We supply overhead-line hardware to rural electricity utilities. They need an outdoor dropout fuse cutout to protect pole transformers and branch lines, worked from the ground with a hookstick.

1. Volume is 100,000 a year. Works cost should stay under 60 dollars each, without the fuse link.
2. Rating: 15 kV maximum, 100 A continuous in still air, 60 Hz. It must interrupt 10 kA and withstand a 110 kV impulse.
3. The leakage path over the surface from live metal to the earthed bracket must be at least 180 mm.
4. It takes the standard IEEE C37.42 button-head link: button 19 mm, sheath 10 mm, flexible leader up to 6.35 mm thick. Crews change the link on the ground with a spanner.
5. When the link melts, the cutout must open by itself and stay open, plainly visible from the ground, with nothing falling off the pole.
6. A hookstick with a 13 mm prong must close it, open it and lift out the part that holds the link. Crews also hang a portable loadbreak tool beside the top contact. Allow a 200 N pull at either place.
7. It mounts on a NEMA cutout bracket with a level face and one 1/2 inch carriage bolt. The bracket may be earthed.
8. Each terminal takes a stranded conductor of any size from 4 to 14 mm.
9. One person lifts it into place on the pole: 7.5 kg at most. Closed on its bracket, it may stand no more than 500 mm high.
10. It stays outdoors for 30 years in sun, rain and frost, without lubrication or planned maintenance.

**Design reasoning**

Sizes are given with the insulator upright: height along its axis, reach toward the fuse tube.

**What the brief loads**

1. Four cases size the metal: 100 A all the time, 10 kA for an instant, 200 N from a stick or tool, and the shock when the opened holder falls to its stop. The hardest demand is that the cutout must open itself after years without care.

**Insulating both ends from one bracket**

2. One insulator carries both live ends and is held at its middle, so each half insulates one end. Two separate posts on a steel base would need two insulators and another frame, which the cost aim speaks against.

3. It is glazed porcelain. A polymer body would be lighter, but 7.5 kg leaves room for porcelain, whose glaze doesn't age in sunlight. It is 287 mm long and 88 mm across, with four sheds each side of a plain band. A shed adds about 37 mm of surface in 17 mm of length, and each half has just over 200 mm. A smooth barrel with 180 mm of leakage would be about 395 mm long, and the cutout would stand about 515 mm high.

4. Fired porcelain varies by a few per cent, so the steel inserts sit in 30 mm cavities and sulfur cement takes up the difference. Flutes in the cavities and notches in the inserts lock it.

**Making it fall**

5. The insulator leans 20° forward. With the holder's weight taken at mid-tube, 40 mm in front of the pivot and 131 mm above it, the lean lengthens the weight's arm from 40 to 40 cos 20° + 131 sin 20° = 82 mm.

6. Weight alone can't pull the cap from its sprung contact, so the holder stands on a toggle. When the toggle folds, the cap sinks free. The link's cable could hold the toggle directly, but the toggle folds with an estimated 2.7 Nm: on a 31 mm arm that loads the element with 87 N. Instead the cable holds a small flipper, and the flipper's detent locks the toggle. The flipper's spring gives about 0.62 Nm, so the cable carries 0.62 / 0.031 = 20 N. The 1.9 mm wire then works at 32 × 620 / (π × 1.9³) = about 920 MPa.

7. A dropout spring helps the fold. It is compressed from 42 to 23.4 mm at about 3.1 N/mm, which gives 58 N. The same flipper whips the parted cable out of the tube.

**Keeping contact at 100 A and 10 kA**

8. The cap seats in a dome in a 1.5 mm beryllium copper arm. Current and contact force are kept apart: the arm conducts, and a stainless spring under a steel hood presses. The spring is squeezed from 44 to 29.2 mm at about 6.1 N/mm, so it gives 90 N. The arm's smallest section, beside the stack bolt, is (30 − 10.5) × 1.5 = 29 mm², or 3.4 A/mm².

9. Below, the pivot stubs need play to lift out, so they make a poor contact. Two silvered fingers press on cams on the trunnion instead. Each is slit into two tines, which halves the force that lifts it in a fault. The tines total 27 mm², or 3.7 A/mm².

**Holding the recoil, then letting the holder out**

10. The arc's gas leaves downward and throws the holder up. A closed hook over each stub would hold it but would trap the holder. The hinge's slots are therefore open at the top. Drums on the trunnion run under shoulders in the hinge while the holder is closed, and leave them as it swings down. Then the stick lifts it out by the trunnion's band.

11. The terminal strap's toe stops the swing. A free fall loads the strap with an estimated 61 Nm. That, not current, sets its 36 x 5 mm section in hard chromium copper. On 150 mm³ it makes 407 MPa, about this copper's yield, so a free fall may leave a slight set. This stays open: a thicker strap or a softer stop must be worked out before release.

**A tube that makes its own gas**

12. The tube is 250 mm long and 25.4 mm outside, wound over a gas-giving liner. The bore widens from 13 to 16 mm toward the mouth, so the gas leaves downward, away from the cap. Pins in ring grooves back up the adhesive in both ferrules.

13. A 200 N sideways pull at the ring acts 178 mm above the lower ferrule: 35.6 Nm on 1,105 mm³, or 32 MPa. The pin groove inside the ferrule leaves 674 mm³, which can see up to about 55 MPa.

**Places for stick, tool and wire**

14. The ring is 34 mm inside and the lifting band has a 15 mm keyhole, both for the 13 mm prong. Two 9.5 mm horns take the loadbreak tool and steer the closing tube. At their farthest point, 200 N acts 126 mm beyond the insert's edge: 25 Nm on the 39.5 x 5 mm support bar, or 153 MPa against 235 MPa yield.

15. Each connector has a small and a large groove under a rocking clamp, because one groove can't grip both 4 and 14 mm.

**Making 100,000 a year**

- Insulator: turned and cut before its single firing, glazed outside.
- Inserts: forged and galvanised. One end insert serves top and bottom.
- Contact arm, hood, support bar, strap, fingers, leaves and flipper: press tools, with holes clear of the bends.
- Hook rod: bent, then welded to the bar before galvanising.
- Hinge and ferrules: gravity die cast brass, drafted from a middle parting, machined only at fits, holes, threads and current seats.
- Trunnion: investment cast bronze, because its undercuts need slides in the wax die.
- Connectors: sand cast phosphor bronze, tinned.
- Cap: turned brass, silvered.
- Tube and liner: wound in one run and cured together.
- Springs: coiled from stainless wire.
- Bought: 3/8-16 bolts, nuts and washers, rivets, spring pins, flipper shaft and the fuse link.

**Assembly**

1. Jig the three inserts in the insulator and pour the cement.
2. Stack support bar, contact arm, spring and hood on the upper insert. Bolt them and add the connector.
3. Rivet fingers and leaves into the hinge. Bolt the second connector to the strap, then hinge and strap to the lower insert.
4. Bond and pin the ferrules to the tube.
5. Pin the trunnion to the lower ferrule; fit flipper, spring and shaft.
6. The line worker threads the link in from the top, screws on the cap, fits the dropout spring, draws the cable under the flipper and clamps it.
7. Hang the holder in the hinge and swing it shut.

**Check against the brief**

1. Cost: not costed; parts and labour have yet to be priced against the 60 dollars. One insulator, the shared insert and connector, and pressed and cast shapes serve it.
2. Heating at 100 A, 10 kA breaking and 110 kV impulse: to be tested. The leader runs at 5 A/mm², the highest density outside the element.
3. Leakage path: met, just over 200 mm against 180 mm.
4. Link: met. The 19 mm button rests on a 3 mm wide rim, the 13 mm bore passes the 10 mm sheath, the trunnion's 9 mm notch passes the 6.35 mm leader, and the cable bolt takes a spanner.
5. Self-opening: to be tested. The estimated 2.7 Nm faces 2.1 Nm of friction if the joints roughen to a coefficient of 0.8, so the margin is small. The holder should hang at about 147°, upside down below the hinge and in plain view; whether the open slots keep it through the fall is to be tested too.
6. Stick and tool: the prong fits, and 200 N is met in the support bar. In the tube it isn't shown: the winding's lengthwise strength must be found and set against the 55 MPa. The rest of the load path, and the effort to open and close, are to be tested.
7. Bracket: met, with a 14.3 mm hole in a lug that lies level.
8. Conductors: 4 to 14 mm between the two grooves; grip to be tested.
9. Mass met at 6.3 kg against 7.5 kg; height met at about 415 mm against 500 mm.
10. Thirty years outdoors: to be tested.

Trade-offs I accept:
- The ring hangs low, so only about 147 mm of air separates it from the lower ferrule until the holder drops. The 10 kA test must show that this gap holds.
- There is no padlock; lifting the holder out is the lock-out.

design.py (build123d, millimetres) builds the pieces and their assembly, and ends with product, the parts list, where each made piece names the folder of its shop programs. Its other words: bodies: what moves as one, the first standing still; joins: how the copies of a body hold; joints: a tree, each at 0 in the pose drawn; after: joints that move first; holds_by: the pair that keeps a setting, or hand, or load; stops: copies that meet at the end of a range; followers: pushed along until they touch; springs: their two ends; cables: drawn only; order: each copy with the way it comes from, and how far; show: about six seconds of the product at work; stands: false if it is held, hung or bolted down; mounted: what a wall, door or bench holds; comes_out: pulls right out; tube: a soft hose that may be pinched shut; in_place: wound, tied or threaded where it sits; limbs: a latch, tab or flap that bends as part of its piece; yearly: how many are made in a year; spec: the ratings, loads, sizes and flows of such a product; turn: leaves its place by turning; tools: tool points with their payload; harnesses: wires and cables with their ends, holds and runs, cut to length. Part 1 of 2:

FILE: design.py
"""Outdoor dropout fuse cutout, 15 kV, 100 A.

Sizes are given upright: z along the insulator from its middle, x toward the fuse tube.
Outlines are corners (x, z) or (x, z, radius). The assembly leans forward as it does on its bracket.
"""
from math import atan2, cos, degrees, radians, sin, sqrt, tan

from build123d import *


LEAN, HEIGHT = 20, 237.7
SWING, FOLD, FLIP, SINK, LIFT = 192, -77, 77.5, -3.5, 4  # travel of tube, toggle, flipper and contact arm
HANG = 147  # the open tube, hanging by its own weight
DRAFT, SAND_DRAFT = 2, 1

# Insulator
INS_HALF, INS_R, END_R = 143.5, 44, 39.5
BAND_Z, END_Z = (-30, 27), (-110, 108)
SHEDS, SHED_PITCH, GROOVE_Z, ROOT_R = 4, 17, 35, 22
SHED_TOP, SHED_UNDER, SHED_DROOP, SHED_TIP, SHED_ROOT = 22, 8, 1.5, 3.3, 2.5
TROUGH_W, TROUGH_Z, TROUGH_FLARE = 32, 116, 9
BROW = Plane((26, 0, INS_HALF), z_dir=Vector(0, 0, 1).rotate(Axis.Y, 60))
CAVITY_D, CAVITY_Z, CAVITY_X, SIDE_FILL = 30, 80, 7, 48
FLUTES, FLUTE_D, FLUTE_DEPTH, FLUTE_Z = 2, 9, 3.5, (5, 29)
SIDE_CAVITY = Location((CAVITY_X, 0, 0), (0, -90, 0))
CEMENT_BED = 4

# Inserts
ROD_D, ROD_BEND, NOTCH_AT, NOTCH_R, NOTCH_DEPTH = 17, 16, 14, 20, 1.5
TAB_W, TAB_T, TAB_Z, TAB_START, TAB_END = 24, 10, 139, 28, 70
TAB_MID = TAB_Z - TAB_T / 2
STEM_D, STEM_END, STEM_KNEE = 20, -58, -76
LUG_W, LUG_T, LUG_L, KNEE_T = 32, 9.5, 42, 13
LUG_HOLE, LUG_HOLE_AT = 14.3, 26  # for the 1/2 inch bolt of a NEMA cutout bracket
LUG = Location((STEM_KNEE, 0, 0), (0, -LEAN, 0))

# 3/8-16 carriage bolts (ASME B18.5), lock washers and nuts
BOLT_D, BOLT_PITCH, BOLT_X, BOLT_HOLE = 3 / 8 * IN, IN / 16, 57, 10.5
SHORT_BOLT, LONG_BOLT, HEAD_R, HEAD_H, NECK_W, NECK_L = 1.5 * IN, 2 * IN, 10.5, 5, 9.8, 5
TERMINAL_BOLT = 1.75 * IN
WASHER_D, WASHER_T, NUT_AF, NUT_T = 17.3, 2.4, 14.3, 8.3

# Two pegs beside each insert's bolt key the support bar and the hinge in line
PEGS, PEG_D, PEG_H, PEG_HOLE = [(-9, -7), (9, 7)], 5, 2.5, 5.4

# Fuse tube; the upper ferrule from the tube's top
TUBE_X, TUBE_D, TUBE_Z, TUBE_L = 160, 25.4, -174, 250
LINER_D = 19
BORES = ((13, TUBE_L), (14.5, 120), (16, 60))  # diameter, height above the mouth
FERRULE_D, SEAT_D, SOCKET_L, SHOULDER, NECK_TOP = 33, 25.5, 36, 5, 23
THREAD_D, THREAD_PITCH, THREAD_PLAY, RELIEF_D, RELIEF_L = 22, 1.5, 0.04, 19.6, 3
RING_AT, RING_D, RING_T, RING_W = (57, -42), 48, 7, 9
WEB = [(14, 0), (14, -35), (33, -35, 8), (36, -46), (43, -28)]
WEB_FLANGE = [(12, 3, 1.5), (12, -0.5, 1.5), (41, -29, 1.5), (45.5, -26.5, 1.5), (18, 3, 3)]
PIN_D, PIN_X, UPPER_PIN_Z, UPPER_PIN_L, LOWER_PIN_L = 3, 13.2, -27, 26, 32
PIN_SEAT_D, PIN_SEAT_X = 4, PIN_X + 0.4  # ring grooves in the tube, wider than the pins
MOUTH_R = 1  # the link's cable is whipped out over this edge
BUTTON_D, BUTTON_T, LINK_D, LINK_L = 19, 2.5, 10, 130  # IEEE C37.42 button-head link
SHEATH_BORE, CRIMP_D, CRIMP_Z = 8.5, 8.2, (-LINK_L, -65)
CABLE_D, CABLE_MM2, CABLE_L = IN / 4, 20, 251  # the thickest leader of a 100 A link, taut from crimp to clamp
DRAW, FLIP_DRAW = 75, 30  # travel of the parted link's crimp, and the flipper's share of it
CAP_D, CAP_H, CAP_AF, CAP_HEX = 29, 25.5, IN, (14.5, 20)
CAP_BORE, CAP_RELIEF_D, NOSE_D, NOSE_TOP, NOSE_RAMP = 12.5, 22.6, 23, 9.4, 30
NOSE_H = (NOSE_D - NOSE_TOP) / 2 * tan(radians(NOSE_RAMP))
CAP_Z = TUBE_Z + TUBE_L + NECK_TOP + BUTTON_T - CAP_BORE

# Upper contact, from the stack bolt on the insert's face; paths are middle lines
REACH = TUBE_X - BOLT_X
BAR_W, BAR_T, BAR_R, BAR_X, BAR_DROP, BAR_GAP = 39.5, 5, 5, 70, 81, 2
BAR_PATH = [(-15.5, BAR_T / 2), (21, BAR_T / 2), (BAR_X, -34.2), (BAR_X, BAR_T / 2 - BAR_DROP),
            (REACH - FERRULE_D / 2 - BAR_GAP, BAR_T / 2 - BAR_DROP)]
BAR_EYE_D, BAR_EYE_Z = 7, -61
HOOK_D, HOOK_X, HOOK_SPAN, HOOK_CORNER, HOOK_LEG = 9.5, 78, 48, 15, 12
HOOK_R, HOOK_ARC, HOOK_SPLAY, HOOK_TIP, HOOK_CHAMFER = 34, 103, 27, 9, 3
HORN = Plane(Location((HOOK_CORNER + HOOK_LEG, HOOK_SPAN / 2, 0), (90 - HOOK_SPLAY, 0, 0)))
ARM_T, ARM_R, ARM_W, ARM_TAPER, ARM_ROOT, CORNER_R = 1.5, 5, 40, (30, 69), 23, 3
DOME_D, DOME_H, LIP_R = 15, 3.7, 20
RIB_X, RIB_L, RIB_W, RIB_H = 56, 18, 4, 1.5
ARM_RADII = [ARM_R, ARM_R, ARM_R, LIP_R]  # the closing cap meets the lip on its wide bend
TAIL_X, TAIL_W, TAIL_TOP, TERMINAL_Z = -27, 30, 53, 38
ARM_Z = CAP_Z + CAP_H - DOME_H - TAB_Z
ARM_PATH = [(TAIL_X - ARM_T / 2, TAIL_TOP), (TAIL_X - ARM_T / 2, BAR_T + ARM_T / 2), (ARM_ROOT + 2, BAR_T + ARM_T / 2),
            (72.5, ARM_Z + ARM_T / 2), (128, ARM_Z + ARM_T / 2), (144, -10)]
ARM_FALL = atan2(ARM_PATH[2][1] - ARM_PATH[3][1], ARM_PATH[3][0] - ARM_PATH[2][0])
ARM_SLOPE = {x: (x, ARM_PATH[2][1] - (x - ARM_PATH[2][0]) * tan(ARM_FALL)) for x in (*ARM_TAPER, RIB_X)}
HOOD_T, HOOD_R, HOOD_RIM = 2.5, 5, -7
HOOD_Z, HOOD_CROWN, HOOD_SEAT = BAR_T + ARM_T, 9, 2.5
HOOD_ROWS = [(-19, 20, HOOD_Z), (-7, 20, HOOD_CROWN), (31, 20, HOOD_CROWN),
             (86, 21.5, HOOD_SEAT), (131, 22.5, HOOD_SEAT)]  # x, half width and height inside
DIMPLE_R, DIMPLE_H = 20, 3
SPRING_D, SPRING_WIRE, SPRING_COILS = 29, 2.5, 3
SPRING_FREE = 44
SPRING_Z = ARM_Z + ARM_T
SPRING_L = HOOD_SEAT - SPRING_Z

# Parallel-groove connector, z along its bolt: one groove takes 4 to 8 mm, the other 6.5 to 14 mm
JAW_L, JAW_W, JAW_T = 40, 28, 4.5
PRONG_X, PRONG_SPAN, PRONG_H = 18.2, 20, 12
CLAMP_X, CLAMP_W, CLAMP_T, TONGUE_W = (-16, 13.5), 26, 14, 11
CROWN_R, CROWN_SLOPE, ROCK, BOLT_SLOT = 16, 25, 21, (12, 10.5)
NUT_SEAT = CLAMP_T - BOLT_SLOT[1] / 2 * tan(radians(SAND_DRAFT))
GROOVES = [(10, 4, 1.2, 1.2), (-12, 7, 1.5, 4)]  # x, radius, depth in the body and in the clamp
KEY_X, KEY_L, KEY_W, KEY_H = 17.3, 3.4, 8, 3

# Hinge and lower contacts, from the axis of the trunnion's stubs
PIVOT_X, PIVOT_Z = 120, -180
STUB_D, STUB_END, STUB_PLAY, STUB_BORE, STUB_HOLLOW = 13, 38, 0.8, 9, 5
CHEEK_IN, CHEEK_OUT, HAUNCH_IN, FOOT_IN, THROAT = 31.5, 36.5, 25, 21, 15.5
ROOF_Z, ROOF_T, ROOF_TOP, ROOF_BACK, FOOT_Z, FOOT_T = 41, 5, 47.5, -43, -24.5, 4
SEAT_Z, SEAT_T, KERB_TOP, HINGE_BOLT = -TAB_Z - PIVOT_Z, 5, 51, BOLT_X - PIVOT_X
HINGE_DRAFT, POCKET_PLAY = 1.5, 1
SLOT_R, SLOT_Z = (STUB_D + STUB_PLAY) / 2 - CHEEK_IN * tan(radians(HINGE_DRAFT)), STUB_PLAY / 2
CHEEK = [(-39, ROOF_TOP, 2.5), (-39, 30, 4), (-25, 9, 20), (-14, -13, 12), (17, -17, 12), (19.5, 33, 2.2), (14, 33, 2.2),
         (12.5, 19, 2), (5.5, 12, 2.5), (6.8, 7, 4), (SLOT_R, 3, 3), (SLOT_R, SLOT_Z), (-SLOT_R, SLOT_Z),
         (-SLOT_R, 1.5, 3), (-9, 9, 6), (-9, ROOF_TOP, 6)]
CHEEK_RIB = [(-37.5, 31, 2.2), (-17.5, 9.5, 2.2), (-13.5, 13, 2.2), (-33.5, 34.5, 2.2)]
SLOT_RIM = [(-12, 4, 2), (-12, -11.5, 11), (14.5, -11.5, 12), (16.8, 35), (0, 35), (0, 4)]
APRON_X, APRON = -12.8, [(19, ROOF_TOP), (19, 28, 3), (28, 19), (28, ROOF_TOP)]  # its outline is (y, z)
HAUNCH = [(-56, ROOF_TOP, 3), (-56, 31, 3), (-30, 29, 3), (-30, ROOF_TOP, 3)]
KERB = [(-66, KERB_TOP, 2), (-66, 38, 2), (-40, 38, 2), (-40, KERB_TOP, 2)]
TONGUE = [(-79, 42), (-79, 34), (-50, 34), (-50, 42)]
FOOT = [(-6, -9), (2, -16, 3), (1, FOOT_Z, 3), (17, FOOT_Z, 3), (17, 0), (10, 0), (10, -9)]
RIVET_D, RIVET_HOLE, RIVET_X, FINGER_Y = 3, 3.1, (-35, -27), 21.5
RIVETS = [(x, y) for y in (-FINGER_Y, FINGER_Y) for x in RIVET_X]
PAD_X, PAD_OUT, PAD_H, CHANNEL_H, CHANNEL_PLAY = (-40.5, -22.5), 26.5, 0.7, 3, 0.2  # milled seats of fingers and strap

# The trunnion's drums turn under shoulders in the hinge, which hold the stubs down and take the recoil
DRUM_R, DRUM_NOSE, DRUM_ARC, DRUM_IN, DRUM_OUT = 19, 13, (112, 170), 27, CHEEK_IN - STUB_PLAY
SHOULDER_X, SHOULDER_Z, SHOULDER_PLAY = -19, 10, 0.7
CAM_R, CAM_AT, CAM_IN, HUB_R = 9, (-5, 8.5), 13.5, 8
FINGER_W, FINGER_T, FINGER_R, LEAF_T, SLIT_W, SLIT_L = 9, 1.8, 5.6, 0.8, 1.5, 20
FINGER_X = CAM_AT[0] - CAM_R
FINGER_PATH, LEAF_PATH = ([(PAD_X[0], ROOF_Z - depth), (FINGER_X - depth, ROOF_Z - depth), (FINGER_X - depth, tip)]
                          for depth, tip in ((FINGER_T / 2, 3), (FINGER_T + LEAF_T / 2, 7)))
RIVET_GRIP = ROOF_T + FINGER_T + LEAF_T

# Terminal strap, from the hinge's bolt; its back leans, and carries the connector
STRAP_W, STRAP_T, STRAP_R, STRAP_X, STRAP_LEAN, STRAP_BOLT, STRAP_KNEE = 36, 5, 4.5, -26, 5, -29, -59
STRAP_BACK = Location((STRAP_X, 0, 0), (0, -STRAP_LEAN, 0))
STRAP_PATH = [(19, -STRAP_T / 2), *[(STRAP_X + STRAP_T / 2 / cos(radians(STRAP_LEAN)) - z * tan(radians(STRAP_LEAN)), z)
                                    for z in (-STRAP_T / 2, STRAP_KNEE)], (-4, -62)]

# Toggle, from the same axis
OFFSET, FERRULE_Z, FORK_H = TUBE_X - PIVOT_X, (10, 36), 15
TOGGLE, TOGGLE_D, EYE_R, EYE_W, FORK_PLAY = (10, 27), 6, 6.5, 17, 0.8
FORK_HOLE = 6.5  # runs on the coiled pin, which is 6.4 at most where it is free (ISO 8748)
TOGGLE_Z = PIVOT_Z + TOGGLE[1] - TUBE_Z
PINS = [(-1, TUBE_L + UPPER_PIN_Z), (1, TUBE_L + UPPER_PIN_Z), (-1, TOGGLE_Z)]  # side of the tube, height on it
TOOTH_X, TOOTH_FACE, TOOTH_Z, TOOTH_TOP, TOOTH_W, ABUTMENT_Z = 6.5, 11, 2.5, 11, 14, 19
TOOTH = [(TOOTH_X, ABUTMENT_Z - 0.5, 0.5), (TOOTH_X, 7), (7.5, TOOTH_Z, 0.5), (TOOTH_FACE, TOOTH_Z, 0.5),
         (TOOTH_FACE, TOOTH_TOP, 0.5), (26, TOOTH_TOP), (26, 16.5)]
STOP_LUG = [(54, 11, 1.5), (58.5, 11, 1.5), (58.5, 26, 10), (60, 38, 10), (60, 47, 2), (54.5, 47, 2)]
CABLE_GUIDE = [(-29, 2), (-29, -4), (-32.5, -4, 1), (-30, -12, 3), (-22.5, -12, 1), (-22.5, -6, 1), (-24.5, -3, 2)]
BAND = [*CABLE_GUIDE, (-24.5, 34, 4), (-15, 46, 3), (1, 39, 4), (6, 28),
        (12, 31), (3.5, 42.5, 5), (-16, 51, 2), (-28, 35.5, 5), (-28, 25.5), (-33, 23.5, 1), (-33, 4.5, 1)]
BAND_W, BAND_NECK, KEYHOLE_Z, KEYHOLE_D = 28, 7, 33.5, 15
SPINE = [(-14, 4), (TOOTH_X, 4), (TOOTH_X, ABUTMENT_Z), TOGGLE, (5, 31), (-2, 21, 4), (-14, 21)]
TOE_X, TOE_H = 10.5, 11
CAM_TOE = [(0, 0), (TOE_X, 0, 1), (TOE_X, TOE_H, 1), (-1, 16.5)]
BOSS_X, BOSS_Z, BOSS_D, BOSS_FLOOR, WEB_X, CABLE_SEAT_W = -30, 13.5, 17, 7.5, -8, 24
SADDLE_Y, SADDLE_Z, SADDLE_R, SADDLE_W = 4, 2, 12, 9  # off the middle, toward the side where the wrap begins
SADDLE_X = BOSS_X + SADDLE_R
LOOP_R, LOOP_T, LOOP_ARC, LOOP_LEG, LOOP_SKEW = 8, 5, 285, 8, 10
CABLE_BOLT_L, CABLE_HEAD_H, DOG_D, DOG_L = IN, 6, IN / 4, 4.8  # 3/8-16 with a full dog point
DISC_D, DISC_T = 23, 2.5  # DIN 6796 conical washer, pressed flat
SHAFT_D, SHAFT_L, SHAFT_SEAT, SHAFT_HOLE = 8, 50, 7.98, 8.2

# Dropout spring: it sits on the cable bolt's point and pushes the tooth away
ASSIST_D, ASSIST_WIRE, ASSIST_COILS, ASSIST_FREE = 8.7, 1.2, 14, 42
ASSIST_X = BOSS_X - LOOP_T - DISC_T + CABLE_BOLT_L - DOG_L
ASSIST_L = TOOTH_X - ASSIST_X

# The flipper is drawn with its floor level; armed, it slopes, and its upright detent presses the tooth onto the trunnion.
# The tooth's tip bears nearly in line with the shaft, so the latch takes the load and spares the link
FLIP_W, FLIP_T, FLIP_R, FLIP_SLOPE = 26, 1.5, 1.5, 30
FLOOR_Z, FLOOR_FROM, FLOOR_TO = 8.6, 12.6, 28.5
DETENT_W, SPOON_W, SPOON_X, SPOON_R = 12, 12, 33, 5
SPOON_ARC = radians(130)  # curled so far that the cable leaves its round face, clear of the cut edge
SPOON_L = (SPOON_R + FLIP_T / 2) * tan(SPOON_ARC / 2)
SLOPE, FLOOR_MID, WALL_TOP = radians(FLIP_SLOPE), FLOOR_Z - FLIP_T / 2, FLOOR_Z - FLIP_T - FLIP_R
DETENT_X = (TOOTH_FACE + FLIP_T / 2 - FLOOR_MID * sin(SLOPE)) / cos(SLOPE)
DETENT_L = TOOTH_TOP - 1 + DETENT_X * sin(SLOPE) - FLOOR_MID * cos(SLOPE)
FLIP_PATH = [(DETENT_X - DETENT_L * sin(SLOPE), FLOOR_MID + DETENT_L * cos(SLOPE)), (DETENT_X, FLOOR_MID),
             *[(SPOON_X + SPOON_L + leg * cos(SPOON_ARC), FLOOR_MID + leg * sin(SPOON_ARC)) for leg in (0, SPOON_L + 0.1)]]
WALL = [(FLOOR_TO, WALL_TOP), (FLOOR_TO, 4), (3, -12, 2), (-6.5, -3, 6), (-6.5, 6.5, 6), (6, 6.5, 3),
        (FLOOR_FROM, 5), (FLOOR_FROM, WALL_TOP)]

# Flipper spring: one leg bears on the trunnion, the other kinks down onto the flipper's floor
COIL_WIRE, COIL_R, COIL_TURNS, COIL_PITCH = 1.9, 5.6, 10, 1.95
COIL_LEG, KINK_R, COIL_TOE, COIL_PRELOAD = 10, 4, 16, 105
COIL_ARC = 360 * COIL_TURNS + 180 - FLIP_SLOPE
COIL_L, COIL_RISE = COIL_PITCH * COIL_ARC / 360, FLOOR_Z + COIL_WIRE / 2 - KINK_R
ANVIL_X, ANVIL_Z, GAP_TOP = -COIL_R - COIL_WIRE / 2, 4, 11


def outline(*corners):
    with BuildSketch() as sketch:
        Polygon(*[c[:2] for c in corners])
        for x, y, radius in (c for c in corners if len(c) > 2):
            fillet(sketch.vertices().sort_by_distance((x, y, 0))[0], radius)
    return sketch.sketch


def drafted(sketch, width, angle=DRAFT, edge=0):
    """A side view, cast to its width with draft both ways from the parting at y = 0."""
    with BuildPart() as part:
        extrude(sketch, width / 2, dir=(0, 0, 1))
        draft(part.faces() - part.faces().filter_by(Plane.XY), Plane.XY, angle)
        if edge:
            fillet(part.edges().group_by(Axis.Z)[-1], edge)
        mirror(about=Plane.XY)
    return Plane.XZ * part.part


def strip(path, width, thickness, *radii):
    """A strip bent along a middle line, with an inside radius for each bend."""
    with BuildPart() as part:
        with BuildSketch(Plane.XZ):
            with BuildLine():
                FilletPolyline(*path, radius=[radius + thickness / 2 for radius in radii])
            trace(line_width=thickness)
        extrude(amount=width / 2, both=True)
    return part.part


def rod(diameter, start, end, plane=Plane.XY, at=(0, 0)):
    """A cylinder square to a plane, between two heights."""
    return plane * Pos(*at) * Solid.make_cylinder(diameter / 2, end - start, Plane.XY.offset(start))


def block(x, y, z):
    """A box between pairs of limits."""
    return Solid.make_box(x[1] - x[0], y[1] - y[0], z[1] - z[0], Plane((x[0], y[0], z[0])))


def sleeve(outer, inner, start, end):
    with BuildPart() as part:
        add(rod(outer, start, end))
        Hole(inner / 2)
    return part.part


def cavity(depth):
    """For an insert, along z from its floor; blind flutes lock the cement against pull and twist."""
    with BuildPart() as flute:
        add(rod(FLUTE_D, *FLUTE_Z))
        fillet(flute.edges().filter_by(GeomType.CIRCLE), 3)
    with BuildPart() as part:
        add(rod(CAVITY_D, 0, depth))
        fillet(part.edges().sort_by(Axis.Z)[0], 4)
        with PolarLocations((CAVITY_D - FLUTE_D) / 2 + FLUTE_DEPTH, FLUTES, 90):
            add(flute.part)
    return part.part


def make_insulator():
    """A plain band between two sets of sheds, the outermost ones smaller."""
    top, under = tan(radians(SHED_TOP)), tan(radians(SHED_UNDER))
    depth = SHED_PITCH / (top + under)
    upper, lower = [], []
    for k in range(SHEDS + 1):
        z, root, tip = GROOVE_Z + k * SHED_PITCH, ROOT_R + 4 * (k == SHEDS), ROOT_R + depth - 6 * (k == SHEDS - 1)
        upper += [(root, SHED_DROOP + z, SHED_ROOT), (tip, SHED_DROOP + z + depth * under, SHED_TIP)]
        lower += [(root, SHED_DROOP - z, SHED_ROOT), (tip, SHED_DROOP - z - depth * top, SHED_TIP)]
    with BuildPart() as part:
        with BuildSketch(Plane.XZ):
            add(outline((0, -INS_HALF), (END_R, -INS_HALF, 3), (END_R, END_Z[0], 6), *lower[-2::-1], (INS_R, BAND_Z[0], 6),
                        (INS_R, BAND_Z[1], 6), *upper[:-1], (END_R, END_Z[1], 5), (END_R, INS_HALF, 7), (0, INS_HALF)))
        revolve(axis=Axis.Z)
        split(bisect_by=BROW, keep=Keep.BOTTOM)
        # Troughs let the end inserts out toward the tube; the top one is flared behind
        with BuildPart(mode=Mode.SUBTRACT) as troughs:
            with BuildSketch(Plane.XY.offset(TROUGH_Z)):
                SlotCenterPoint((INS_R, 0), (0, 0), TROUGH_W)
            extrude(amount=INS_HALF - TROUGH_Z)
            fillet(troughs.edges().group_by(Axis.Z)[0], TROUGH_W / 2 - 2)
            add(Pos(Z=CAVITY_Z) * cavity(INS_HALF - CAVITY_Z))
            mirror(about=Plane.XY)
        with BuildPart(mode=Mode.SUBTRACT):
            with Locations((0, 0, INS_HALF)):
                Cone(TROUGH_W / 4, INS_R, 2 * TROUGH_FLARE)
            with BuildSketch(Plane.XY.offset(INS_HALF)):
                SlotCenterToCenter(2 * TROUGH_FLARE, TROUGH_W)
            extrude(amount=-TROUGH_FLARE, mode=Mode.INTERSECT)
        add(SIDE_CAVITY * cavity(CAVITY_X + INS_R + 1), mode=Mode.SUBTRACT)
    return part.part


def keyed_shank(diameter, length):
    """A rod along z with two forged notches that key into the cement."""
    with BuildPart() as part:
        add(rod(diameter, 0, length))
        with BuildSketch(Plane.XZ):
            with Locations((0, NOTCH_AT)), GridLocations(diameter + 2 * (NOTCH_R - NOTCH_DEPTH), 0, 2, 1):
                Circle(NOTCH_R)
        extrude(amount=diameter, both=True, mode=Mode.SUBTRACT)
    return part.part


def end_forging():
    foot, inner, elbow = CAVITY_Z + CEMENT_BED, TAB_Z - TAB_T, TAB_MID - ROD_BEND
    ridge, face = TAB_W / 2, TAB_W / 2 - 0.8
    with BuildPart() as part:
        with BuildSketch(Plane.XZ):
            Polygon((ROD_BEND + 2, TAB_MID), (TAB_START, inner), (TAB_END, inner), (TAB_END, TAB_Z - 1),
                    (TAB_END - 1.2, TAB_Z), (TAB_START, TAB_Z))
        extrude(amount=TAB_W, both=True)
        with BuildSketch(Plane.YZ):
            add(outline((ridge, TAB_MID), (face, TAB_Z, 1), (-face, TAB_Z, 1),
                        (-ridge, TAB_MID), (-face, inner, 1), (face, inner, 1)))
        extrude(amount=TAB_END, mode=Mode.INTERSECT)
        # Shank, elbow, and the rod's run-out into the tab
        add(Pos(Z=foot) * keyed_shank(ROD_D, elbow - foot))
        with BuildSketch(Plane.XY.offset(elbow)):
            Circle(ROD_D / 2)
        revolve(axis=Axis((ROD_BEND, 0, elbow), (0, 1, 0)), revolution_arc=90)
        with BuildSketch(Plane.XY.offset(TAB_MID)):
            add(outline((ROD_BEND, 0), (43, 0), (43, 3), (35, ROD_D / 2, 12), (ROD_BEND, ROD_D / 2)))
        revolve(axis=Axis((0, 0, TAB_MID), (1, 0, 0)))
    return part.part


def make_end_insert():
    with BuildPart() as part:
        add(end_forging())
        with Locations((BOLT_X, 0, TAB_MID)):
            Box(BOLT_HOLE, BOLT_HOLE, TAB_T, mode=Mode.SUBTRACT)
        with Locations((BOLT_X, 0, TAB_Z)), Locations(*PEGS):
            Hole(PEG_HOLE / 2, PEG_H + 0.5)
    return part.part


def centre_forging():
    """Its lug lies level on the bracket."""
    foot = CAVITY_X - CEMENT_BED - 1
    with BuildPart() as lug:
        with BuildSketch():
            add(outline((-LUG_L, -LUG_W / 2, 10), (0, -LUG_W / 2, 5), (0, LUG_W / 2, 5), (-LUG_L, LUG_W / 2, 10)))
        extrude(amount=LUG_T / 2, taper=LEAN + 7)
        mirror(about=Plane.XY)
    with BuildPart() as part:
        for plane, width, height in ((Plane.YZ.offset(STEM_END), STEM_D, STEM_D), (Plane.YZ.offset(STEM_KNEE), LUG_W - 4, KNEE_T),
                                     (Plane(LUG * Plane.YZ.offset(-10).location), LUG_W - 4, LUG_T - 2)):
            with BuildSketch(plane):
                Ellipse(width / 2, height / 2)
        loft(ruled=True)
        with Locations(Location((foot, 0, 0), (0, -90, 0))):
            add(keyed_shank(STEM_D, foot - STEM_END))
            Cone(0, STEM_D / 2, 1.5, align=(Align.CENTER, Align.CENTER, Align.MAX))
        add(LUG * lug.part)
    return part.part


def make_centre_insert():
    with BuildPart() as part:
        add(centre_forging())
        with Locations(LUG * Pos(-LUG_HOLE_AT, 0, LUG_T)):
            Hole(LUG_HOLE / 2, 2 * LUG_T)
    return part.part


def make_end_cement():
    """Filled level with the trough, so that rain runs off."""
    with BuildPart() as part:
        add(Pos(Z=CAVITY_Z) * cavity(TROUGH_Z - CAVITY_Z))
        add(end_forging(), mode=Mode.SUBTRACT)
    return part.part


def make_centre_cement():
    with BuildPart() as part:
        add(SIDE_CAVITY * cavity(SIDE_FILL))
        add(centre_forging(), mode=Mode.SUBTRACT)
    return part.part


def make_support_bar():
    """Carries the hooks and keys the hood by its skirts; the open contact arm rests on its knee,
    and its foot catches a tube slammed past the dome."""
    with BuildPart() as part:
        add(strip(BAR_PATH, BAR_W, BAR_T, BAR_R, BAR_R, BAR_R))
        fillet(part.edges().filter_by(Axis.Z).group_by(Axis.X)[0], BAR_R)
        Hole(BOLT_HOLE / 2)
        with Locations(Plane.YZ.offset(BAR_X)), Locations((0, BAR_EYE_Z)):
            Hole(BAR_EYE_D / 2, BAR_T)
        # Half-sheared pegs
        add([rod(PEG_D, -PEG_H, 0, at=at) for at in PEGS])
        add([rod(PEG_D, BAR_T - PEG_H, BAR_T, at=at) for at in PEGS], mode=Mode.SUBTRACT)
    return part.part


def make_hook_rod():
    """Two horns for the loadbreak tool; they spread to steer the tube in."""
    with BuildLine() as curl:
        arc = JernArc((0, 0), (1, 0), HOOK_R, HOOK_ARC)
        PolarLine(arc @ 1, HOOK_TIP, HOOK_ARC)
    with BuildPart() as part:
        with BuildLine():
            FilletPolyline((0, 0), (0, HOOK_SPAN / 2), HORN.origin, radius=HOOK_CORNER)
            add(HORN * curl.line)
        with BuildSketch(Plane.XZ):
            Circle(HOOK_D / 2)
        sweep()
        chamfer(part.faces().filter_by(GeomType.PLANE).sort_by(Axis.Z)[-1].edges(), HOOK_CHAMFER)
        mirror(about=Plane.XZ)
    return part.part


def square_hole(x, z):
    """For the neck of a connector's carriage bolt."""
    half = BOLT_HOLE / 2
    return block((x - half, x + half), (-half, half), (z - half, z + half))


def make_contact_arm():
    slope = Plane(Location((RIB_X, 0, ARM_SLOPE[RIB_X][1]), (0, degrees(ARM_FALL), 0)))
    with BuildPart() as part:
        add(strip(ARM_PATH, ARM_W, ARM_T, *ARM_RADII))
        with BuildSketch():
            Polygon((2 * TAIL_X, TAIL_W / 2), (ARM_TAPER[0], TAIL_W / 2), (ARM_TAPER[1], ARM_W / 2), (2 * TAIL_X, ARM_W / 2))
            mirror(about=Plane.XZ)
        extrude(amount=TAIL_TOP, both=True, mode=Mode.SUBTRACT)
        for end in (Axis.X, Axis.Z):
            fillet(part.faces().sort_by(end)[-1].edges().sort_by(SortBy.LENGTH)[:2], CORNER_R)
        # The dome seats the cap below and the spring above; a rib stiffens the slope
        for z, mode in ((SPRING_Z, Mode.ADD), (ARM_Z, Mode.SUBTRACT)):
            with Locations((REACH, 0, z + DOME_H / 2)):
                Cone(DOME_D / 2 + DOME_H, DOME_D / 2, DOME_H, mode=mode)
            with BuildSketch(slope.offset(z - ARM_Z - ARM_T / 2)):
                SlotOverall(RIB_L + 2 * RIB_H, RIB_W + 2 * RIB_H)
            extrude(amount=RIB_H, taper=45, mode=mode)
        Hole(BOLT_HOLE / 2)
        add(square_hole(TAIL_X, TERMINAL_Z), mode=Mode.SUBTRACT)
    return part.part


def hood_form(t):
    """All that lies under the hood's inner face (t = 0) or its outer face (t = HOOD_T)."""
    floor, back = HOOD_RIM - 5, HOOD_ROWS[0][0]
    with BuildPart() as part:
        for x, half, z in HOOD_ROWS:
            with BuildSketch(Plane.YZ.offset(x)):
                y = half + t
                add(outline((-y - 1, floor), (y + 1, floor), (y, z + t, HOOD_R + t), (-y, z + t, HOOD_R + t)))
        loft(ruled=True)
        # Sunk seat of the stack bolt
        with BuildSketch(Plane.XY.offset(HOOD_Z + t)):
            with Locations((-10, 0)):
                RectangleRounded(62 - t / 2, 21 - t / 2, 6 - t / 4)
        extrude(amount=4, taper=-62, mode=Mode.SUBTRACT)
        # Boss that holds the spring
        with Locations((REACH, 0, HOOD_SEAT + DIMPLE_R - DIMPLE_H)):
            Sphere(DIMPLE_R - t, rotation=(90, 0, 0), mode=Mode.SUBTRACT)
        # Upright tab that backs the connector
        with BuildSketch(Plane.XZ):
            add(outline((TAIL_X - 10, floor), (back, floor), (back, HOOD_Z + t), (TAIL_X + t, HOOD_Z + t, ARM_R + 1 - t),
                        (TAIL_X + t, TAIL_TOP), (TAIL_X - 10, TAIL_TOP)))
        extrude(amount=TAIL_W / 2, both=True)
    return part.part


def make_hood():
    back, front = HOOD_ROWS[0][0], HOOD_ROWS[-1][0]
    with BuildPart() as part:
        add(hood_form(HOOD_T))
        add(hood_form(0), mode=Mode.SUBTRACT)
        with BuildSketch(Plane.XZ):
            add(outline((TAIL_X, 3), (back, 3), (back, HOOD_RIM, 6), (front, HOOD_RIM, 5), (front, TAIL_TOP), (TAIL_X, TAIL_TOP)))
        extrude(amount=ARM_W, both=True, mode=Mode.INTERSECT)
        fillet(part.edges().filter_by(Axis.X).group_by(Axis.Z)[-1], CORNER_R)
        Hole(BOLT_HOLE / 2)
        add(square_hole(TAIL_X, TERMINAL_Z), mode=Mode.SUBTRACT)
    return part.part


def make_backup_spring():
    return sleeve(SPRING_D, SPRING_D - 2 * SPRING_WIRE, 0, SPRING_L)


def groove(x, z, radius):
    return rod(2 * radius, -JAW_W, JAW_W, Plane.XZ, (x, z))


def make_connector_body():
    with BuildPart() as part:
        with BuildSketch():
            with Locations((1, 0)):
                RectangleRounded(JAW_L, JAW_W, 2)
            RectangleRounded(BOLT_HOLE, BOLT_HOLE, 0.8, mode=Mode.SUBTRACT)
        extrude(amount=JAW_T, taper=DRAFT)
        # Prongs keep the clamp from turning; the key does so for the body
        with BuildSketch(Plane.XY.offset(JAW_T)):
            with Locations((PRONG_X, 0)), GridLocations(0, PRONG_SPAN, 1, 2):
                RectangleRounded(5, 7.4, 1.8)
        extrude(amount=PRONG_H, taper=3)
        with BuildSketch():
            with Locations((KEY_X, 0)):
                RectangleRounded(KEY_L, KEY_W, 1)
        extrude(amount=-KEY_H, taper=3)
        add([groove(x, JAW_T + r - depth, r) for x, r, depth, _ in GROOVES], mode=Mode.SUBTRACT)
    return part.part


def clamp_slot(start, end):
    """It flares toward the nut, so that the clamp rocks on its bolt."""
    length, width = BOLT_SLOT
    with BuildPart() as part:
        for z in (start, 0, end):
            with BuildSketch(Plane.XY.offset(z)):
                SlotOverall(length + 2 * max(z, 0) * tan(radians(ROCK)), width)
        loft(ruled=True)
        add(rod(width, start, end, at=(-3, 0)))  # opens into the large groove
    return part.part


def clamp_body():
    """The nut bears on its crown at any tilt; with one conductor, the empty groove's lip is the heel."""
    slope, end = radians(CROWN_SLOPE), JAW_L / 2
    apex = CLAMP_T + CROWN_R * (1 / cos(slope) - 1)
    tip = apex - end * tan(slope)
    with BuildSketch() as profile:
        add(outline((-end, 2.5, 1), (-13, 0), (13.5, 0), (end, 2.5, 1), (end, tip, 1.5), (0, apex, CROWN_R), (-end, tip, 1.5)))
        for x, radius, _, depth in GROOVES:
            with Locations((x, depth - radius)):
                Circle(radius, mode=Mode.SUBTRACT)
    with BuildSketch() as middle:
        add(profile.sketch)
        add(outline((CLAMP_X[0], 0), (CLAMP_X[1], 0), (CLAMP_X[1], apex), (CLAMP_X[0], apex)), mode=Mode.INTERSECT)
    with BuildPart() as part:
        add([drafted(profile.sketch, TONGUE_W, SAND_DRAFT), drafted(middle.sketch, CLAMP_W, SAND_DRAFT)])
    return part.part


def make_connector_clamp():
    with BuildPart() as part:
        add(clamp_body())
        add(clamp_slot(-1, CLAMP_T + 1), mode=Mode.SUBTRACT)
    return part.part


def hinge_core(stock=0):
    """The room between the cheeks, the throat for the lifting band and the insert's pocket; stock stays on the milled seats."""
    back, front, bottom, top = -90, 30, -35, 62
    half, foot, seat, channel = TAB_W / 2 + POCKET_PLAY, FOOT_Z + FOOT_T, SEAT_Z - SEAT_T, STRAP_W / 2 + CHANNEL_PLAY - stock
    # Inside each cheek: the shoulder over the drum, the apron before the finger, the finger's pad and a web behind it
    with BuildPart() as bosses:
        add(block((SHOULDER_X, -STUB_D / 2), (DRUM_IN, CHEEK_IN), (SHOULDER_Z, ROOF_TOP)))
        add(rod(2 * (DRUM_R + SHOULDER_PLAY), -CHEEK_OUT, 0, Plane.XZ), mode=Mode.SUBTRACT)
        with BuildSketch(Plane.YZ.offset(APRON_X)):
            add(outline(*APRON))
        extrude(amount=-STUB_D / 2 - APRON_X, dir=(1, 0, 0))
        add(block(PAD_X, (THROAT, PAD_OUT), (ROOF_Z - stock, ROOF_TOP)))
        add(block((ROOF_BACK, RIVET_X[0]), (PAD_OUT + 2.5, CHEEK_IN), (29, ROOF_TOP)))
        mirror(about=Plane.XZ)
    with BuildPart() as part:
        add(block((back, TAB_END + POCKET_PLAY - PIVOT_X), (-half, half), (SEAT_Z, top - 2)))
        fillet(part.edges() - part.edges().group_by(Axis.X)[0], 1.5)
        with Locations(*[(HINGE_BOLT + x, -y, SEAT_Z + PEG_H / 2) for x, y in PEGS]):
            Cone(PEG_D / 2, PEG_D / 2 - 0.2, PEG_H, mode=Mode.SUBTRACT)
        add(block((ROOF_BACK, front), (-CHEEK_IN, CHEEK_IN), (foot, ROOF_Z + PAD_H)))
        fillet(part.edges(Select.LAST).filter_by(Axis.X), 0.9)
        with BuildSketch():
            add(outline((front, THROAT), (ROOF_BACK, THROAT, 9), (ROOF_BACK, -THROAT, 9), (front, -THROAT)))
        extrude(amount=top)
        # The arch behind, with the channel that keys the terminal strap
        with BuildSketch(Plane.YZ.offset(back)):
            add(outline((0, bottom), (FOOT_IN, bottom), (FOOT_IN, foot), (HAUNCH_IN, foot), (HAUNCH_IN, seat - CHANNEL_H, 2),
                        (channel, seat - CHANNEL_H), (channel, seat - stock), (0, seat - stock)))
            mirror(about=Plane.YZ)
        extrude(amount=front - back)
        add(bosses.part, mode=Mode.SUBTRACT)
        # Level seats for the rivets' heads
        add(block((back, 0), (-DRUM_IN, DRUM_IN), (KERB_TOP + 3, top)))
        with BuildSketch(Plane.XY.offset(ROOF_Z + ROOF_T)):
            for y in (-FINGER_Y, FINGER_Y):
                SlotCenterPoint((sum(RIVET_X) / 2, y), (RIVET_X[0], y), 6)
        extrude(amount=10)
    return part.part


def hinge_body():
    """Each cheek's slot opens upward behind a horn; the feet flank the hanging tube."""
    with BuildSketch() as cheek:
        add(outline(*CHEEK))
        with Locations((0, SLOT_Z)):
            Circle(SLOT_R, mode=Mode.SUBTRACT)
    with BuildPart() as part:
        add(drafted(cheek.sketch, 2 * CHEEK_OUT + 3, HINGE_DRAFT))
        add(drafted(outline(*SLOT_RIM), 2 * CHEEK_OUT + 2, HINGE_DRAFT), mode=Mode.INTERSECT)
        add(drafted(cheek.sketch, 2 * CHEEK_OUT, HINGE_DRAFT, edge=1))
        add(drafted(outline(*HAUNCH), 64, HINGE_DRAFT, edge=1.5))
        add(drafted(outline(*KERB), 34, edge=1))
        add(drafted(outline(*TONGUE), TAB_W - 2))
        add(drafted(outline(*FOOT), 2 * CHEEK_OUT - 1, HINGE_DRAFT))
        add(drafted(outline(*CHEEK_RIB), 2 * CHEEK_OUT + 3, HINGE_DRAFT, edge=1))
    return part.part


def make_hinge():
    with BuildPart() as part:
        add(hinge_body())
        add(hinge_core(), mode=Mode.SUBTRACT)
        with Locations((HINGE_BOLT, 0, SEAT_Z)):
            Hole(BOLT_HOLE / 2, SEAT_T)
        with Locations(*[(x, y, ROOF_Z + ROOF_T) for x, y in RIVETS]):
            Hole(RIVET_HOLE / 2, ROOF_T)
    return part.part


def riveted_strip(path, thickness, radius):
    with BuildPart() as part:
        add(strip(path, FINGER_W, thickness, radius))
        with Locations(*[(x, 0, ROOF_Z) for x in RIVET_X]):
            Hole(RIVET_HOLE / 2)
    return part.part


def make_contact_finger():
    """Slit into two tines: two contact spots halve the force with which a fault current lifts it."""
    with BuildPart() as part:
        add(riveted_strip(FINGER_PATH, FINGER_T, FINGER_R))
        with BuildSketch(Plane.YZ.offset(FINGER_X)):
            with Locations((0, FINGER_PATH[-1][1])):
                SlotOverall(2 * SLIT_L, SLIT_W, rotation=90)
        extrude(amount=-FINGER_T, mode=Mode.SUBTRACT)
    return part.part


def make_backup_leaf():
    return riveted_strip(LEAF_PATH, LEAF_T, FINGER_R - LEAF_T)


def make_terminal_strap():
    """Carries the lower connector; it springs when its toe stops the tube's overswing."""
    with BuildPart() as part:
        add(strip(STRAP_PATH, STRAP_W, STRAP_T, STRAP_R, STRAP_R))
        Hole(BOLT_HOLE / 2, STRAP_T)
        add(STRAP_BACK * square_hole(STRAP_T / 2, STRAP_BOLT), mode=Mode.SUBTRACT)
        with Locations(STRAP_BACK * Pos(Z=STRAP_BOLT - KEY_X)):
            Box(3 * STRAP_T, KEY_W + 1, KEY_L + 1, mode=Mode.SUBTRACT)
    return part.part


def make_fuse_tube():
    with BuildPart() as part:
        add(sleeve(TUBE_D, LINER_D, 0, TUBE_L))
        with Locations(*[(0, 0, z) for _, z in PINS[1:]]):
            Torus(PIN_SEAT_X, PIN_SEAT_D / 2, mode=Mode.SUBTRACT)
    return part.part


def make_liner():
    """Gives off the gas that puts the arc out; the bore widens toward the mouth."""
    with BuildPart() as part:
        add(rod(LINER_D, 0, TUBE_L))
        add([rod(d, 0, height) for d, height in BORES], mode=Mode.SUBTRACT)
        fillet(part.edges().group_by(Axis.Z)[0].sort_by(SortBy.RADIUS)[0], MOUTH_R)
    return part.part


def barrel(low, high, edge):
    """A ferrule's round body; its ends are coned for draft."""
    r = FERRULE_D / 2
    with BuildPart() as part:
        with BuildSketch(Plane.XZ):
            add(outline((0, low - 2), (r, low, 0.8), (r, high, edge), (0, high + 2)))
        revolve(axis=Axis.Z)
    return part.part


def upper_ferrule_body():
    x, z = RING_AT
    with BuildSketch() as pin_boss:
        with Locations((0, UPPER_PIN_Z)):
            SlotCenterToCenter(2 * PIN_X, 10)
    with BuildPart() as part:
        add(barrel(-SOCKET_L, SHOULDER - 0.6, 3))
        add(drafted(pin_boss.sketch, UPPER_PIN_L, edge=1))
        fillet(part.edges(Select.NEW), 0.8)
        add(drafted(outline(*WEB), 4, 3))
        add(drafted(outline(*WEB_FLANGE), 8, 3, edge=1))
        with BuildSketch(Plane.XY.offset(z)):
            with Locations((x + (RING_D - RING_T) / 2, 0)):
                Ellipse(RING_T / 2, RING_W / 2)
        revolve(axis=Axis((x, 0, z), (0, 1, 0)))
        fillet(part.edges(Select.NEW), 1)
    return part.part


def make_upper_ferrule():
    relief, crest = RELIEF_D / 2, THREAD_D / 2
    with BuildPart() as part:
        add(upper_ferrule_body())
        split(bisect_by=Plane.XY.offset(SHOULDER), keep=Keep.BOTTOM)
        with BuildSketch(Plane.XZ):
            Polygon((0, SHOULDER), (relief, SHOULDER), (relief, SHOULDER + RELIEF_L), (crest, SHOULDER + RELIEF_L),
                    (crest, NECK_TOP - 1), (crest - 1, NECK_TOP), (0, NECK_TOP))
        revolve(axis=Axis.Z)
        Hole(BORES[0][0] / 2)
        add(rod(SEAT_D, -SOCKET_L - 3, 0), mode=Mode.SUBTRACT)
        with Locations(Plane.XZ), Locations((-PIN_X, UPPER_PIN_Z), (PIN_X, UPPER_PIN_Z)):
            Hole(PIN_D / 2)
    return part.part


def make_cap():
    with BuildPart() as part:
        with BuildSketch(Plane.XZ):
            Polygon((0, 0), (CAP_D / 2 - 0.5, 0), (CAP_D / 2, 0.5), (CAP_D / 2, CAP_HEX[1]), (NOSE_D / 2, CAP_HEX[1]),
                    (NOSE_D / 2, CAP_H - NOSE_H), (NOSE_TOP / 2, CAP_H), (0, CAP_H))
        revolve(axis=Axis.Z)
        with BuildSketch(Plane.XY.offset(CAP_HEX[0])):
            Circle(CAP_D)
            RegularPolygon(CAP_AF / 2, 6, major_radius=False, mode=Mode.SUBTRACT)
        extrude(amount=CAP_H, mode=Mode.SUBTRACT)
        add([rod(THREAD_D, 0, CAP_BORE), rod(CAP_RELIEF_D, CAP_BORE - RELIEF_L, CAP_BORE)], mode=Mode.SUBTRACT)
    return part.part


def ferrule_fork():
    """The gap between the lower ferrule's arms."""
    half, root = EYE_W / 2 + FORK_PLAY, OFFSET - FERRULE_D / 2 + 0.5
    with BuildPart() as part:
        with BuildSketch(Plane.XY.offset(ABUTMENT_Z)):
            add(outline((-10, -half), (root, -half, 1.5), (root, half, 1.5), (-10, half)))
        extrude(amount=33)
    return part.part


def lower_ferrule_body():
    with BuildSketch() as arms:
        SlotCenterPoint(((TOGGLE[0] + OFFSET - 4) / 2, TOGGLE[1]), TOGGLE, FORK_H)
    with BuildPart() as part:
        add(Pos(X=OFFSET) * barrel(*FERRULE_Z, 0.8))
        add(drafted(arms.sketch, LOWER_PIN_L, edge=1))
        add(drafted(outline(*TOOTH), TOOTH_W))
        add(drafted(outline(*STOP_LUG), 11, 3, edge=1))
    return part.part


def make_lower_ferrule():
    with BuildPart() as part:
        add(lower_ferrule_body())
        add(ferrule_fork(), mode=Mode.SUBTRACT)
        with Locations((OFFSET, 0, 0)):
            Hole(SEAT_D / 2)
        for x, diameter in ((TOGGLE[0], FORK_HOLE), (OFFSET - PIN_X, PIN_D)):
            with Locations(Plane.XZ), Locations((x, TOGGLE[1])):
                Hole(diameter / 2)
    return part.part


def trunnion_gap():
    """Room for the flipper between the cams; its back is the flipper spring's anvil, its front the tooth's abutment."""
    with BuildPart() as part:
        with BuildSketch(Plane.XZ):
            add(outline((-22, -35), (20, -35), (20, ABUTMENT_Z), (TOOTH_X, ABUTMENT_Z), (TOOTH_X, GAP_TOP), (ANVIL_X, GAP_TOP, 0.8),
                        (ANVIL_X, ANVIL_Z), (-14.5, 0.3), (-22, 0.3)))
        extrude(amount=CAM_IN, both=True)
        add(block((ANVIL_X, TOOTH_X), (-TOOTH_W / 2, TOOTH_W / 2), (BOSS_FLOOR, GAP_TOP)), mode=Mode.SUBTRACT)
    return part.part


def trunnion_windows():
    with BuildPart() as part:
        # The cable's notch: its floor is a grooved saddle, which keeps the cable off the flipper's spring
        with BuildSketch(Plane.XZ.offset(-SADDLE_Y)):
            Polygon((-58, -18), (SADDLE_X, -18), (SADDLE_X, -2), (-58, -2))
            with Locations((SADDLE_X, SADDLE_Z)):
                Circle(SADDLE_R, mode=Mode.SUBTRACT)
        extrude(amount=SADDLE_W / 2, both=True)
        fillet(part.edges().filter_by(GeomType.CIRCLE), 3.5)
        # The hookstick's keyhole
        with BuildSketch(Plane.YZ.offset(-18)):
            with Locations((0, KEYHOLE_Z)):
                Circle(KEYHOLE_D / 2)
            SlotCenterPoint((0, 40), (0, 42.5), 9)
        extrude(amount=-40)
    return part.part


def trunnion_body():
    with BuildPart() as part:
        # Lifting band: wide at the back, a narrow strap toward the eye
        with BuildSketch(Plane.XZ):
            add(outline(*BAND))
        extrude(amount=BAND_W / 2, both=True)
        with BuildSketch():
            add(outline((-14, BAND_W / 2), (-9, BAND_NECK / 2, 8), (20, BAND_NECK / 2), (20, BAND_W / 2)))
            mirror(about=Plane.XZ)
        extrude(amount=60, mode=Mode.SUBTRACT)
        with BuildSketch(Plane.XZ):
            with Locations(TOGGLE):
                Circle(EYE_R)
            add(outline(*SPINE))
        extrude(amount=EYE_W / 2, both=True)
        add(rod(BOSS_D, BOSS_X, -12, Plane.YZ, (0, BOSS_Z)))
        add(block((BOSS_X, WEB_X), (-BAND_W / 2, BAND_W / 2), (CAM_AT[1], DRUM_R)))
        # Eccentric contact faces: the fingers' push helps to fold the toggle, and they leave the fingers as it folds
        with BuildSketch(Plane.XZ):
            with Locations(CAM_AT):
                Circle(CAM_R)
            Circle(HUB_R)
            add(outline(*CAM_TOE))
        extrude(amount=DRUM_OUT, both=True)
        # Drums, true to the stubs over their arc; their noses draw a lifted stub down as the tube closes
        with BuildSketch(Plane.XZ.offset(DRUM_IN), Plane.XZ.offset(-DRUM_OUT)):
            Circle(DRUM_R)
            Polygon((0, 0), *[Vector(2 * DRUM_R, 0).rotate(Axis.Z, angle) for angle in DRUM_ARC], mode=Mode.INTERSECT)
            with Locations(*[Vector(DRUM_R - DRUM_NOSE, 0).rotate(Axis.Z, angle) for angle in DRUM_ARC]):
                Circle(DRUM_NOSE)
        extrude(amount=DRUM_OUT - DRUM_IN)
        add(rod(STUB_D, -STUB_END, STUB_END, Plane.XZ))
        fillet(part.edges(Select.NEW), 0.8)
        add([rod(STUB_BORE, y, y + STUB_HOLLOW, Plane.XZ) for y in (-STUB_END, STUB_END - STUB_HOLLOW)], mode=Mode.SUBTRACT)
        add([trunnion_gap(), trunnion_windows()], mode=Mode.SUBTRACT)
    return part.part


def make_trunnion():
    with BuildPart() as part:
        add(trunnion_body())
        for at, diameter in (((0, 0), SHAFT_SEAT), (TOGGLE, TOGGLE_D)):
            with Locations(Plane.XZ), Locations(at):
                Hole(diameter / 2)
        # Tapped for the cable bolt behind, plain for the dropout spring in front
        add(rod(BOLT_D, BOSS_X, TOOTH_X, Plane.YZ, (0, BOSS_Z)), mode=Mode.SUBTRACT)
        # The cable's seat, between two lips that keep its strands in
        add(block((2 * BOSS_X, BOSS_X), (-CABLE_SEAT_W / 2, CABLE_SEAT_W / 2), (0, 2 * BOSS_Z)), mode=Mode.SUBTRACT)
    return part.part


def make_flipper():
    half, middle = FLIP_W / 2, ((FLOOR_FROM + FLOOR_TO) / 2, FLOOR_MID)
    with BuildPart() as part:
        with BuildSketch(Plane.XZ.offset(half - FLIP_T), Plane.XZ.offset(-half)):
            add(outline(*WALL))
            Circle(SHAFT_HOLE / 2, mode=Mode.SUBTRACT)
        extrude(amount=FLIP_T, dir=(0, -1, 0))
        with BuildSketch(Plane.YZ.offset(FLOOR_FROM)):
            RectangleRounded(FLIP_W, 2 * FLOOR_Z, FLIP_R + FLIP_T)
            offset(amount=-FLIP_T, mode=Mode.SUBTRACT)
            split(bisect_by=Plane.ZX.offset(WALL_TOP))
        extrude(amount=FLOOR_TO - FLOOR_FROM)
        add(strip([*FLIP_PATH[:2], middle], DETENT_W, FLIP_T, FLIP_R))
        add(strip([middle, *FLIP_PATH[2:]], SPOON_W, FLIP_T, SPOON_R))
    return part.part

def make_flipper_spring():
    start, end = Vector(COIL_R, 0).rotate(Axis.Z, -FLIP_SLOPE), (COIL_L + COIL_PITCH) / 2
    with BuildPart() as part:
        with BuildLine(Plane.XY.offset(COIL_L / 2)):
            leg = PolarLine((start.X, start.Y), COIL_RISE, 90 - FLIP_SLOPE)
            kink = JernArc(leg @ 1, leg % 1, KINK_R, -90)
            PolarLine(kink @ 1, COIL_TOE, -FLIP_SLOPE)
        with BuildSketch(Plane(leg @ 0, z_dir=leg % 0)):
            Circle(COIL_WIRE / 2)
        sweep()
        add(rod(COIL_WIRE, 0, COIL_LEG, Plane.ZX, (-COIL_L / 2, -COIL_R)))
        add(sleeve(2 * COIL_R + COIL_WIRE - 0.1, 2 * COIL_R - COIL_WIRE + 0.1, -end, end))
    return part.part


def make_dropout_spring():
    return sleeve(ASSIST_D, ASSIST_D - 2 * ASSIST_WIRE, 0, ASSIST_L)


def make_flipper_shaft():
    with BuildPart() as part:
        add(rod(SHAFT_D, 0, SHAFT_L))
        chamfer(part.edges().filter_by(GeomType.CIRCLE), 0.8)
    return part.part


def make_fuse_link():
    """Button, element and sheath."""
    with BuildPart() as part:
        add([rod(BUTTON_D, 0, BUTTON_T), rod(LINK_D, -LINK_L, 0)])
        add(rod(SHEATH_BORE, -LINK_L, CRIMP_Z[1]), mode=Mode.SUBTRACT)
    return part.part


def make_link_crimp():
    """Joins the link's element to its cable, and leaves with the cable when the element melts."""
    with BuildPart() as part:
        add(rod(CRIMP_D, *CRIMP_Z))
    return part.part


def make_link_tail():
    """The end of the link's cable, wrapped clockwise round the cable bolt and squeezed under its washer."""
    with BuildPart() as part:
        with BuildSketch(Plane.YZ) as strands:
            with Locations((LOOP_R, -LOOP_T / 2)):
                RectangleRounded(CABLE_D, LOOP_T, 1.7)
        revolve(axis=-Axis.Z, revolution_arc=LOOP_ARC)
        extrude(strands.sketch, -LOOP_LEG)
    return part.part


def make_carriage_bolt(length):
    with BuildPart() as part:
        with BuildSketch(Plane.XZ):
            with BuildLine():
                head = Polyline((0, HEAD_H), (0, 0), (HEAD_R, 0), (HEAD_R, 1))
                TangentArc(head @ 0, head @ 1, tangent=(1, 0))
            make_face()
        revolve(axis=Axis.Z)
        Box(NECK_W, NECK_W, NECK_L, align=(Align.CENTER, Align.CENTER, Align.MAX))
        add(rod(BOLT_D, -length, 0))
        chamfer(part.edges().sort_by(Axis.Z)[0], 1)
    return part.part


def hexagon(flats, height):
    with BuildPart() as part:
        add(rod(2 * flats / sqrt(3) + 0.1, 0, height))
        chamfer(part.edges().filter_by(GeomType.CIRCLE), 1)
        with BuildSketch():
            RegularPolygon(flats / 2, 6, major_radius=False)
        extrude(amount=height, mode=Mode.INTERSECT)
    return part.part


def make_nut():
    with BuildPart() as part:
        add(hexagon(NUT_AF, NUT_T))
        Hole(BOLT_D / 2)
    return part.part


def make_lock_washer():
    with BuildPart() as part:
        add(sleeve(WASHER_D, BOLT_D + 0.3, 0, WASHER_T))
        add(block((0, WASHER_D), (-0.4, 0.4), (0, WASHER_T)), mode=Mode.SUBTRACT)
    return part.part


def make_cable_washer():
    return sleeve(DISC_D, BOLT_HOLE, 0, DISC_T)


def make_cable_bolt():
    with BuildPart() as part:
        add([hexagon(NUT_AF, CABLE_HEAD_H), rod(BOLT_D, DOG_L - CABLE_BOLT_L, 0), rod(DOG_D, -CABLE_BOLT_L, 0)])
    return part.part


def make_rivet():
    with BuildPart() as part:
        with BuildSketch(Plane.XZ):
            with BuildLine():
                shank = Polyline((2.6, 0), (RIVET_D / 2, 0), (RIVET_D / 2, -RIVET_GRIP), (2.6, -RIVET_GRIP))
                axis = Line((0, 1.8), (0, -RIVET_GRIP - 1.8))
                for end in (0, 1):
                    TangentArc(axis @ end, shank @ end, tangent=(1, 0))
            make_face()
        revolve(axis=Axis.Z)
    return part.part


def make_spring_pin(diameter, length):
    # As it sits, sprung shut in its drilled hole; free, it is slit or coiled and 0.2 to 0.5 larger
    return sleeve(diameter + 0.03, 0.6 * diameter, -length / 2, length / 2)


# Places
POSE = Rot(Z=-90) * Rot(Y=LEAN)
BODY = Pos(Z=HEIGHT) * POSE
OVER, ACROSS = Rot(180, 0, 0), Rot(90, 0, 0)
STACK = BODY * Pos(BOLT_X, 0, TAB_Z)
PIVOT = BODY * Pos(PIVOT_X, 0, PIVOT_Z)
STRAP = PIVOT * Pos(HINGE_BOLT, 0, SEAT_Z - SEAT_T)
TUBE = BODY * Pos(TUBE_X, 0, TUBE_Z)
LINK = TUBE * Pos(Z=TUBE_L + NECK_TOP)
JAWS = [STACK * Pos(TAIL_X - ARM_T, 0, TERMINAL_Z) * Rot(0, -90, -90), STRAP * STRAP_BACK * Pos(Z=STRAP_BOLT) * Rot(0, -90, 180)]
WASHERS = [STACK * Pos(Z=HOOD_Z + HOOD_T), STRAP * Pos(Z=-STRAP_T) * OVER, *[jaw * Pos(Z=JAW_T + NUT_SEAT) for jaw in JAWS]]
BOLTS = [STACK * Pos(Z=-TAB_T) * OVER, BODY * Pos(BOLT_X, 0, TAB_T - TAB_Z)]
FLIPPER = PIVOT * Rot(Y=FLIP_SLOPE)
SPOON = FLIPPER * Pos(SPOON_X, 0, FLOOR_Z + SPOON_R)
SADDLE = PIVOT * Pos(SADDLE_X, SADDLE_Y, SADDLE_Z)
CLAMPED = PIVOT * Pos(BOSS_X - LOOP_T, 0, BOSS_Z) * Rot(0, -90, 0)
LOOP = CLAMPED * Rot(Z=LOOP_SKEW)

if __name__ == "__main__":
    end_insert, end_cement = make_end_insert(), make_end_cement()
    jaw, clamp, finger, leaf = make_connector_body(), make_connector_clamp(), make_contact_finger(), make_backup_leaf()
    bolt, washer, nut, rivet = make_carriage_bolt(SHORT_BOLT), make_lock_washer(), make_nut(), make_rivet()
    upper_pin = make_spring_pin(PIN_D, UPPER_PIN_L)
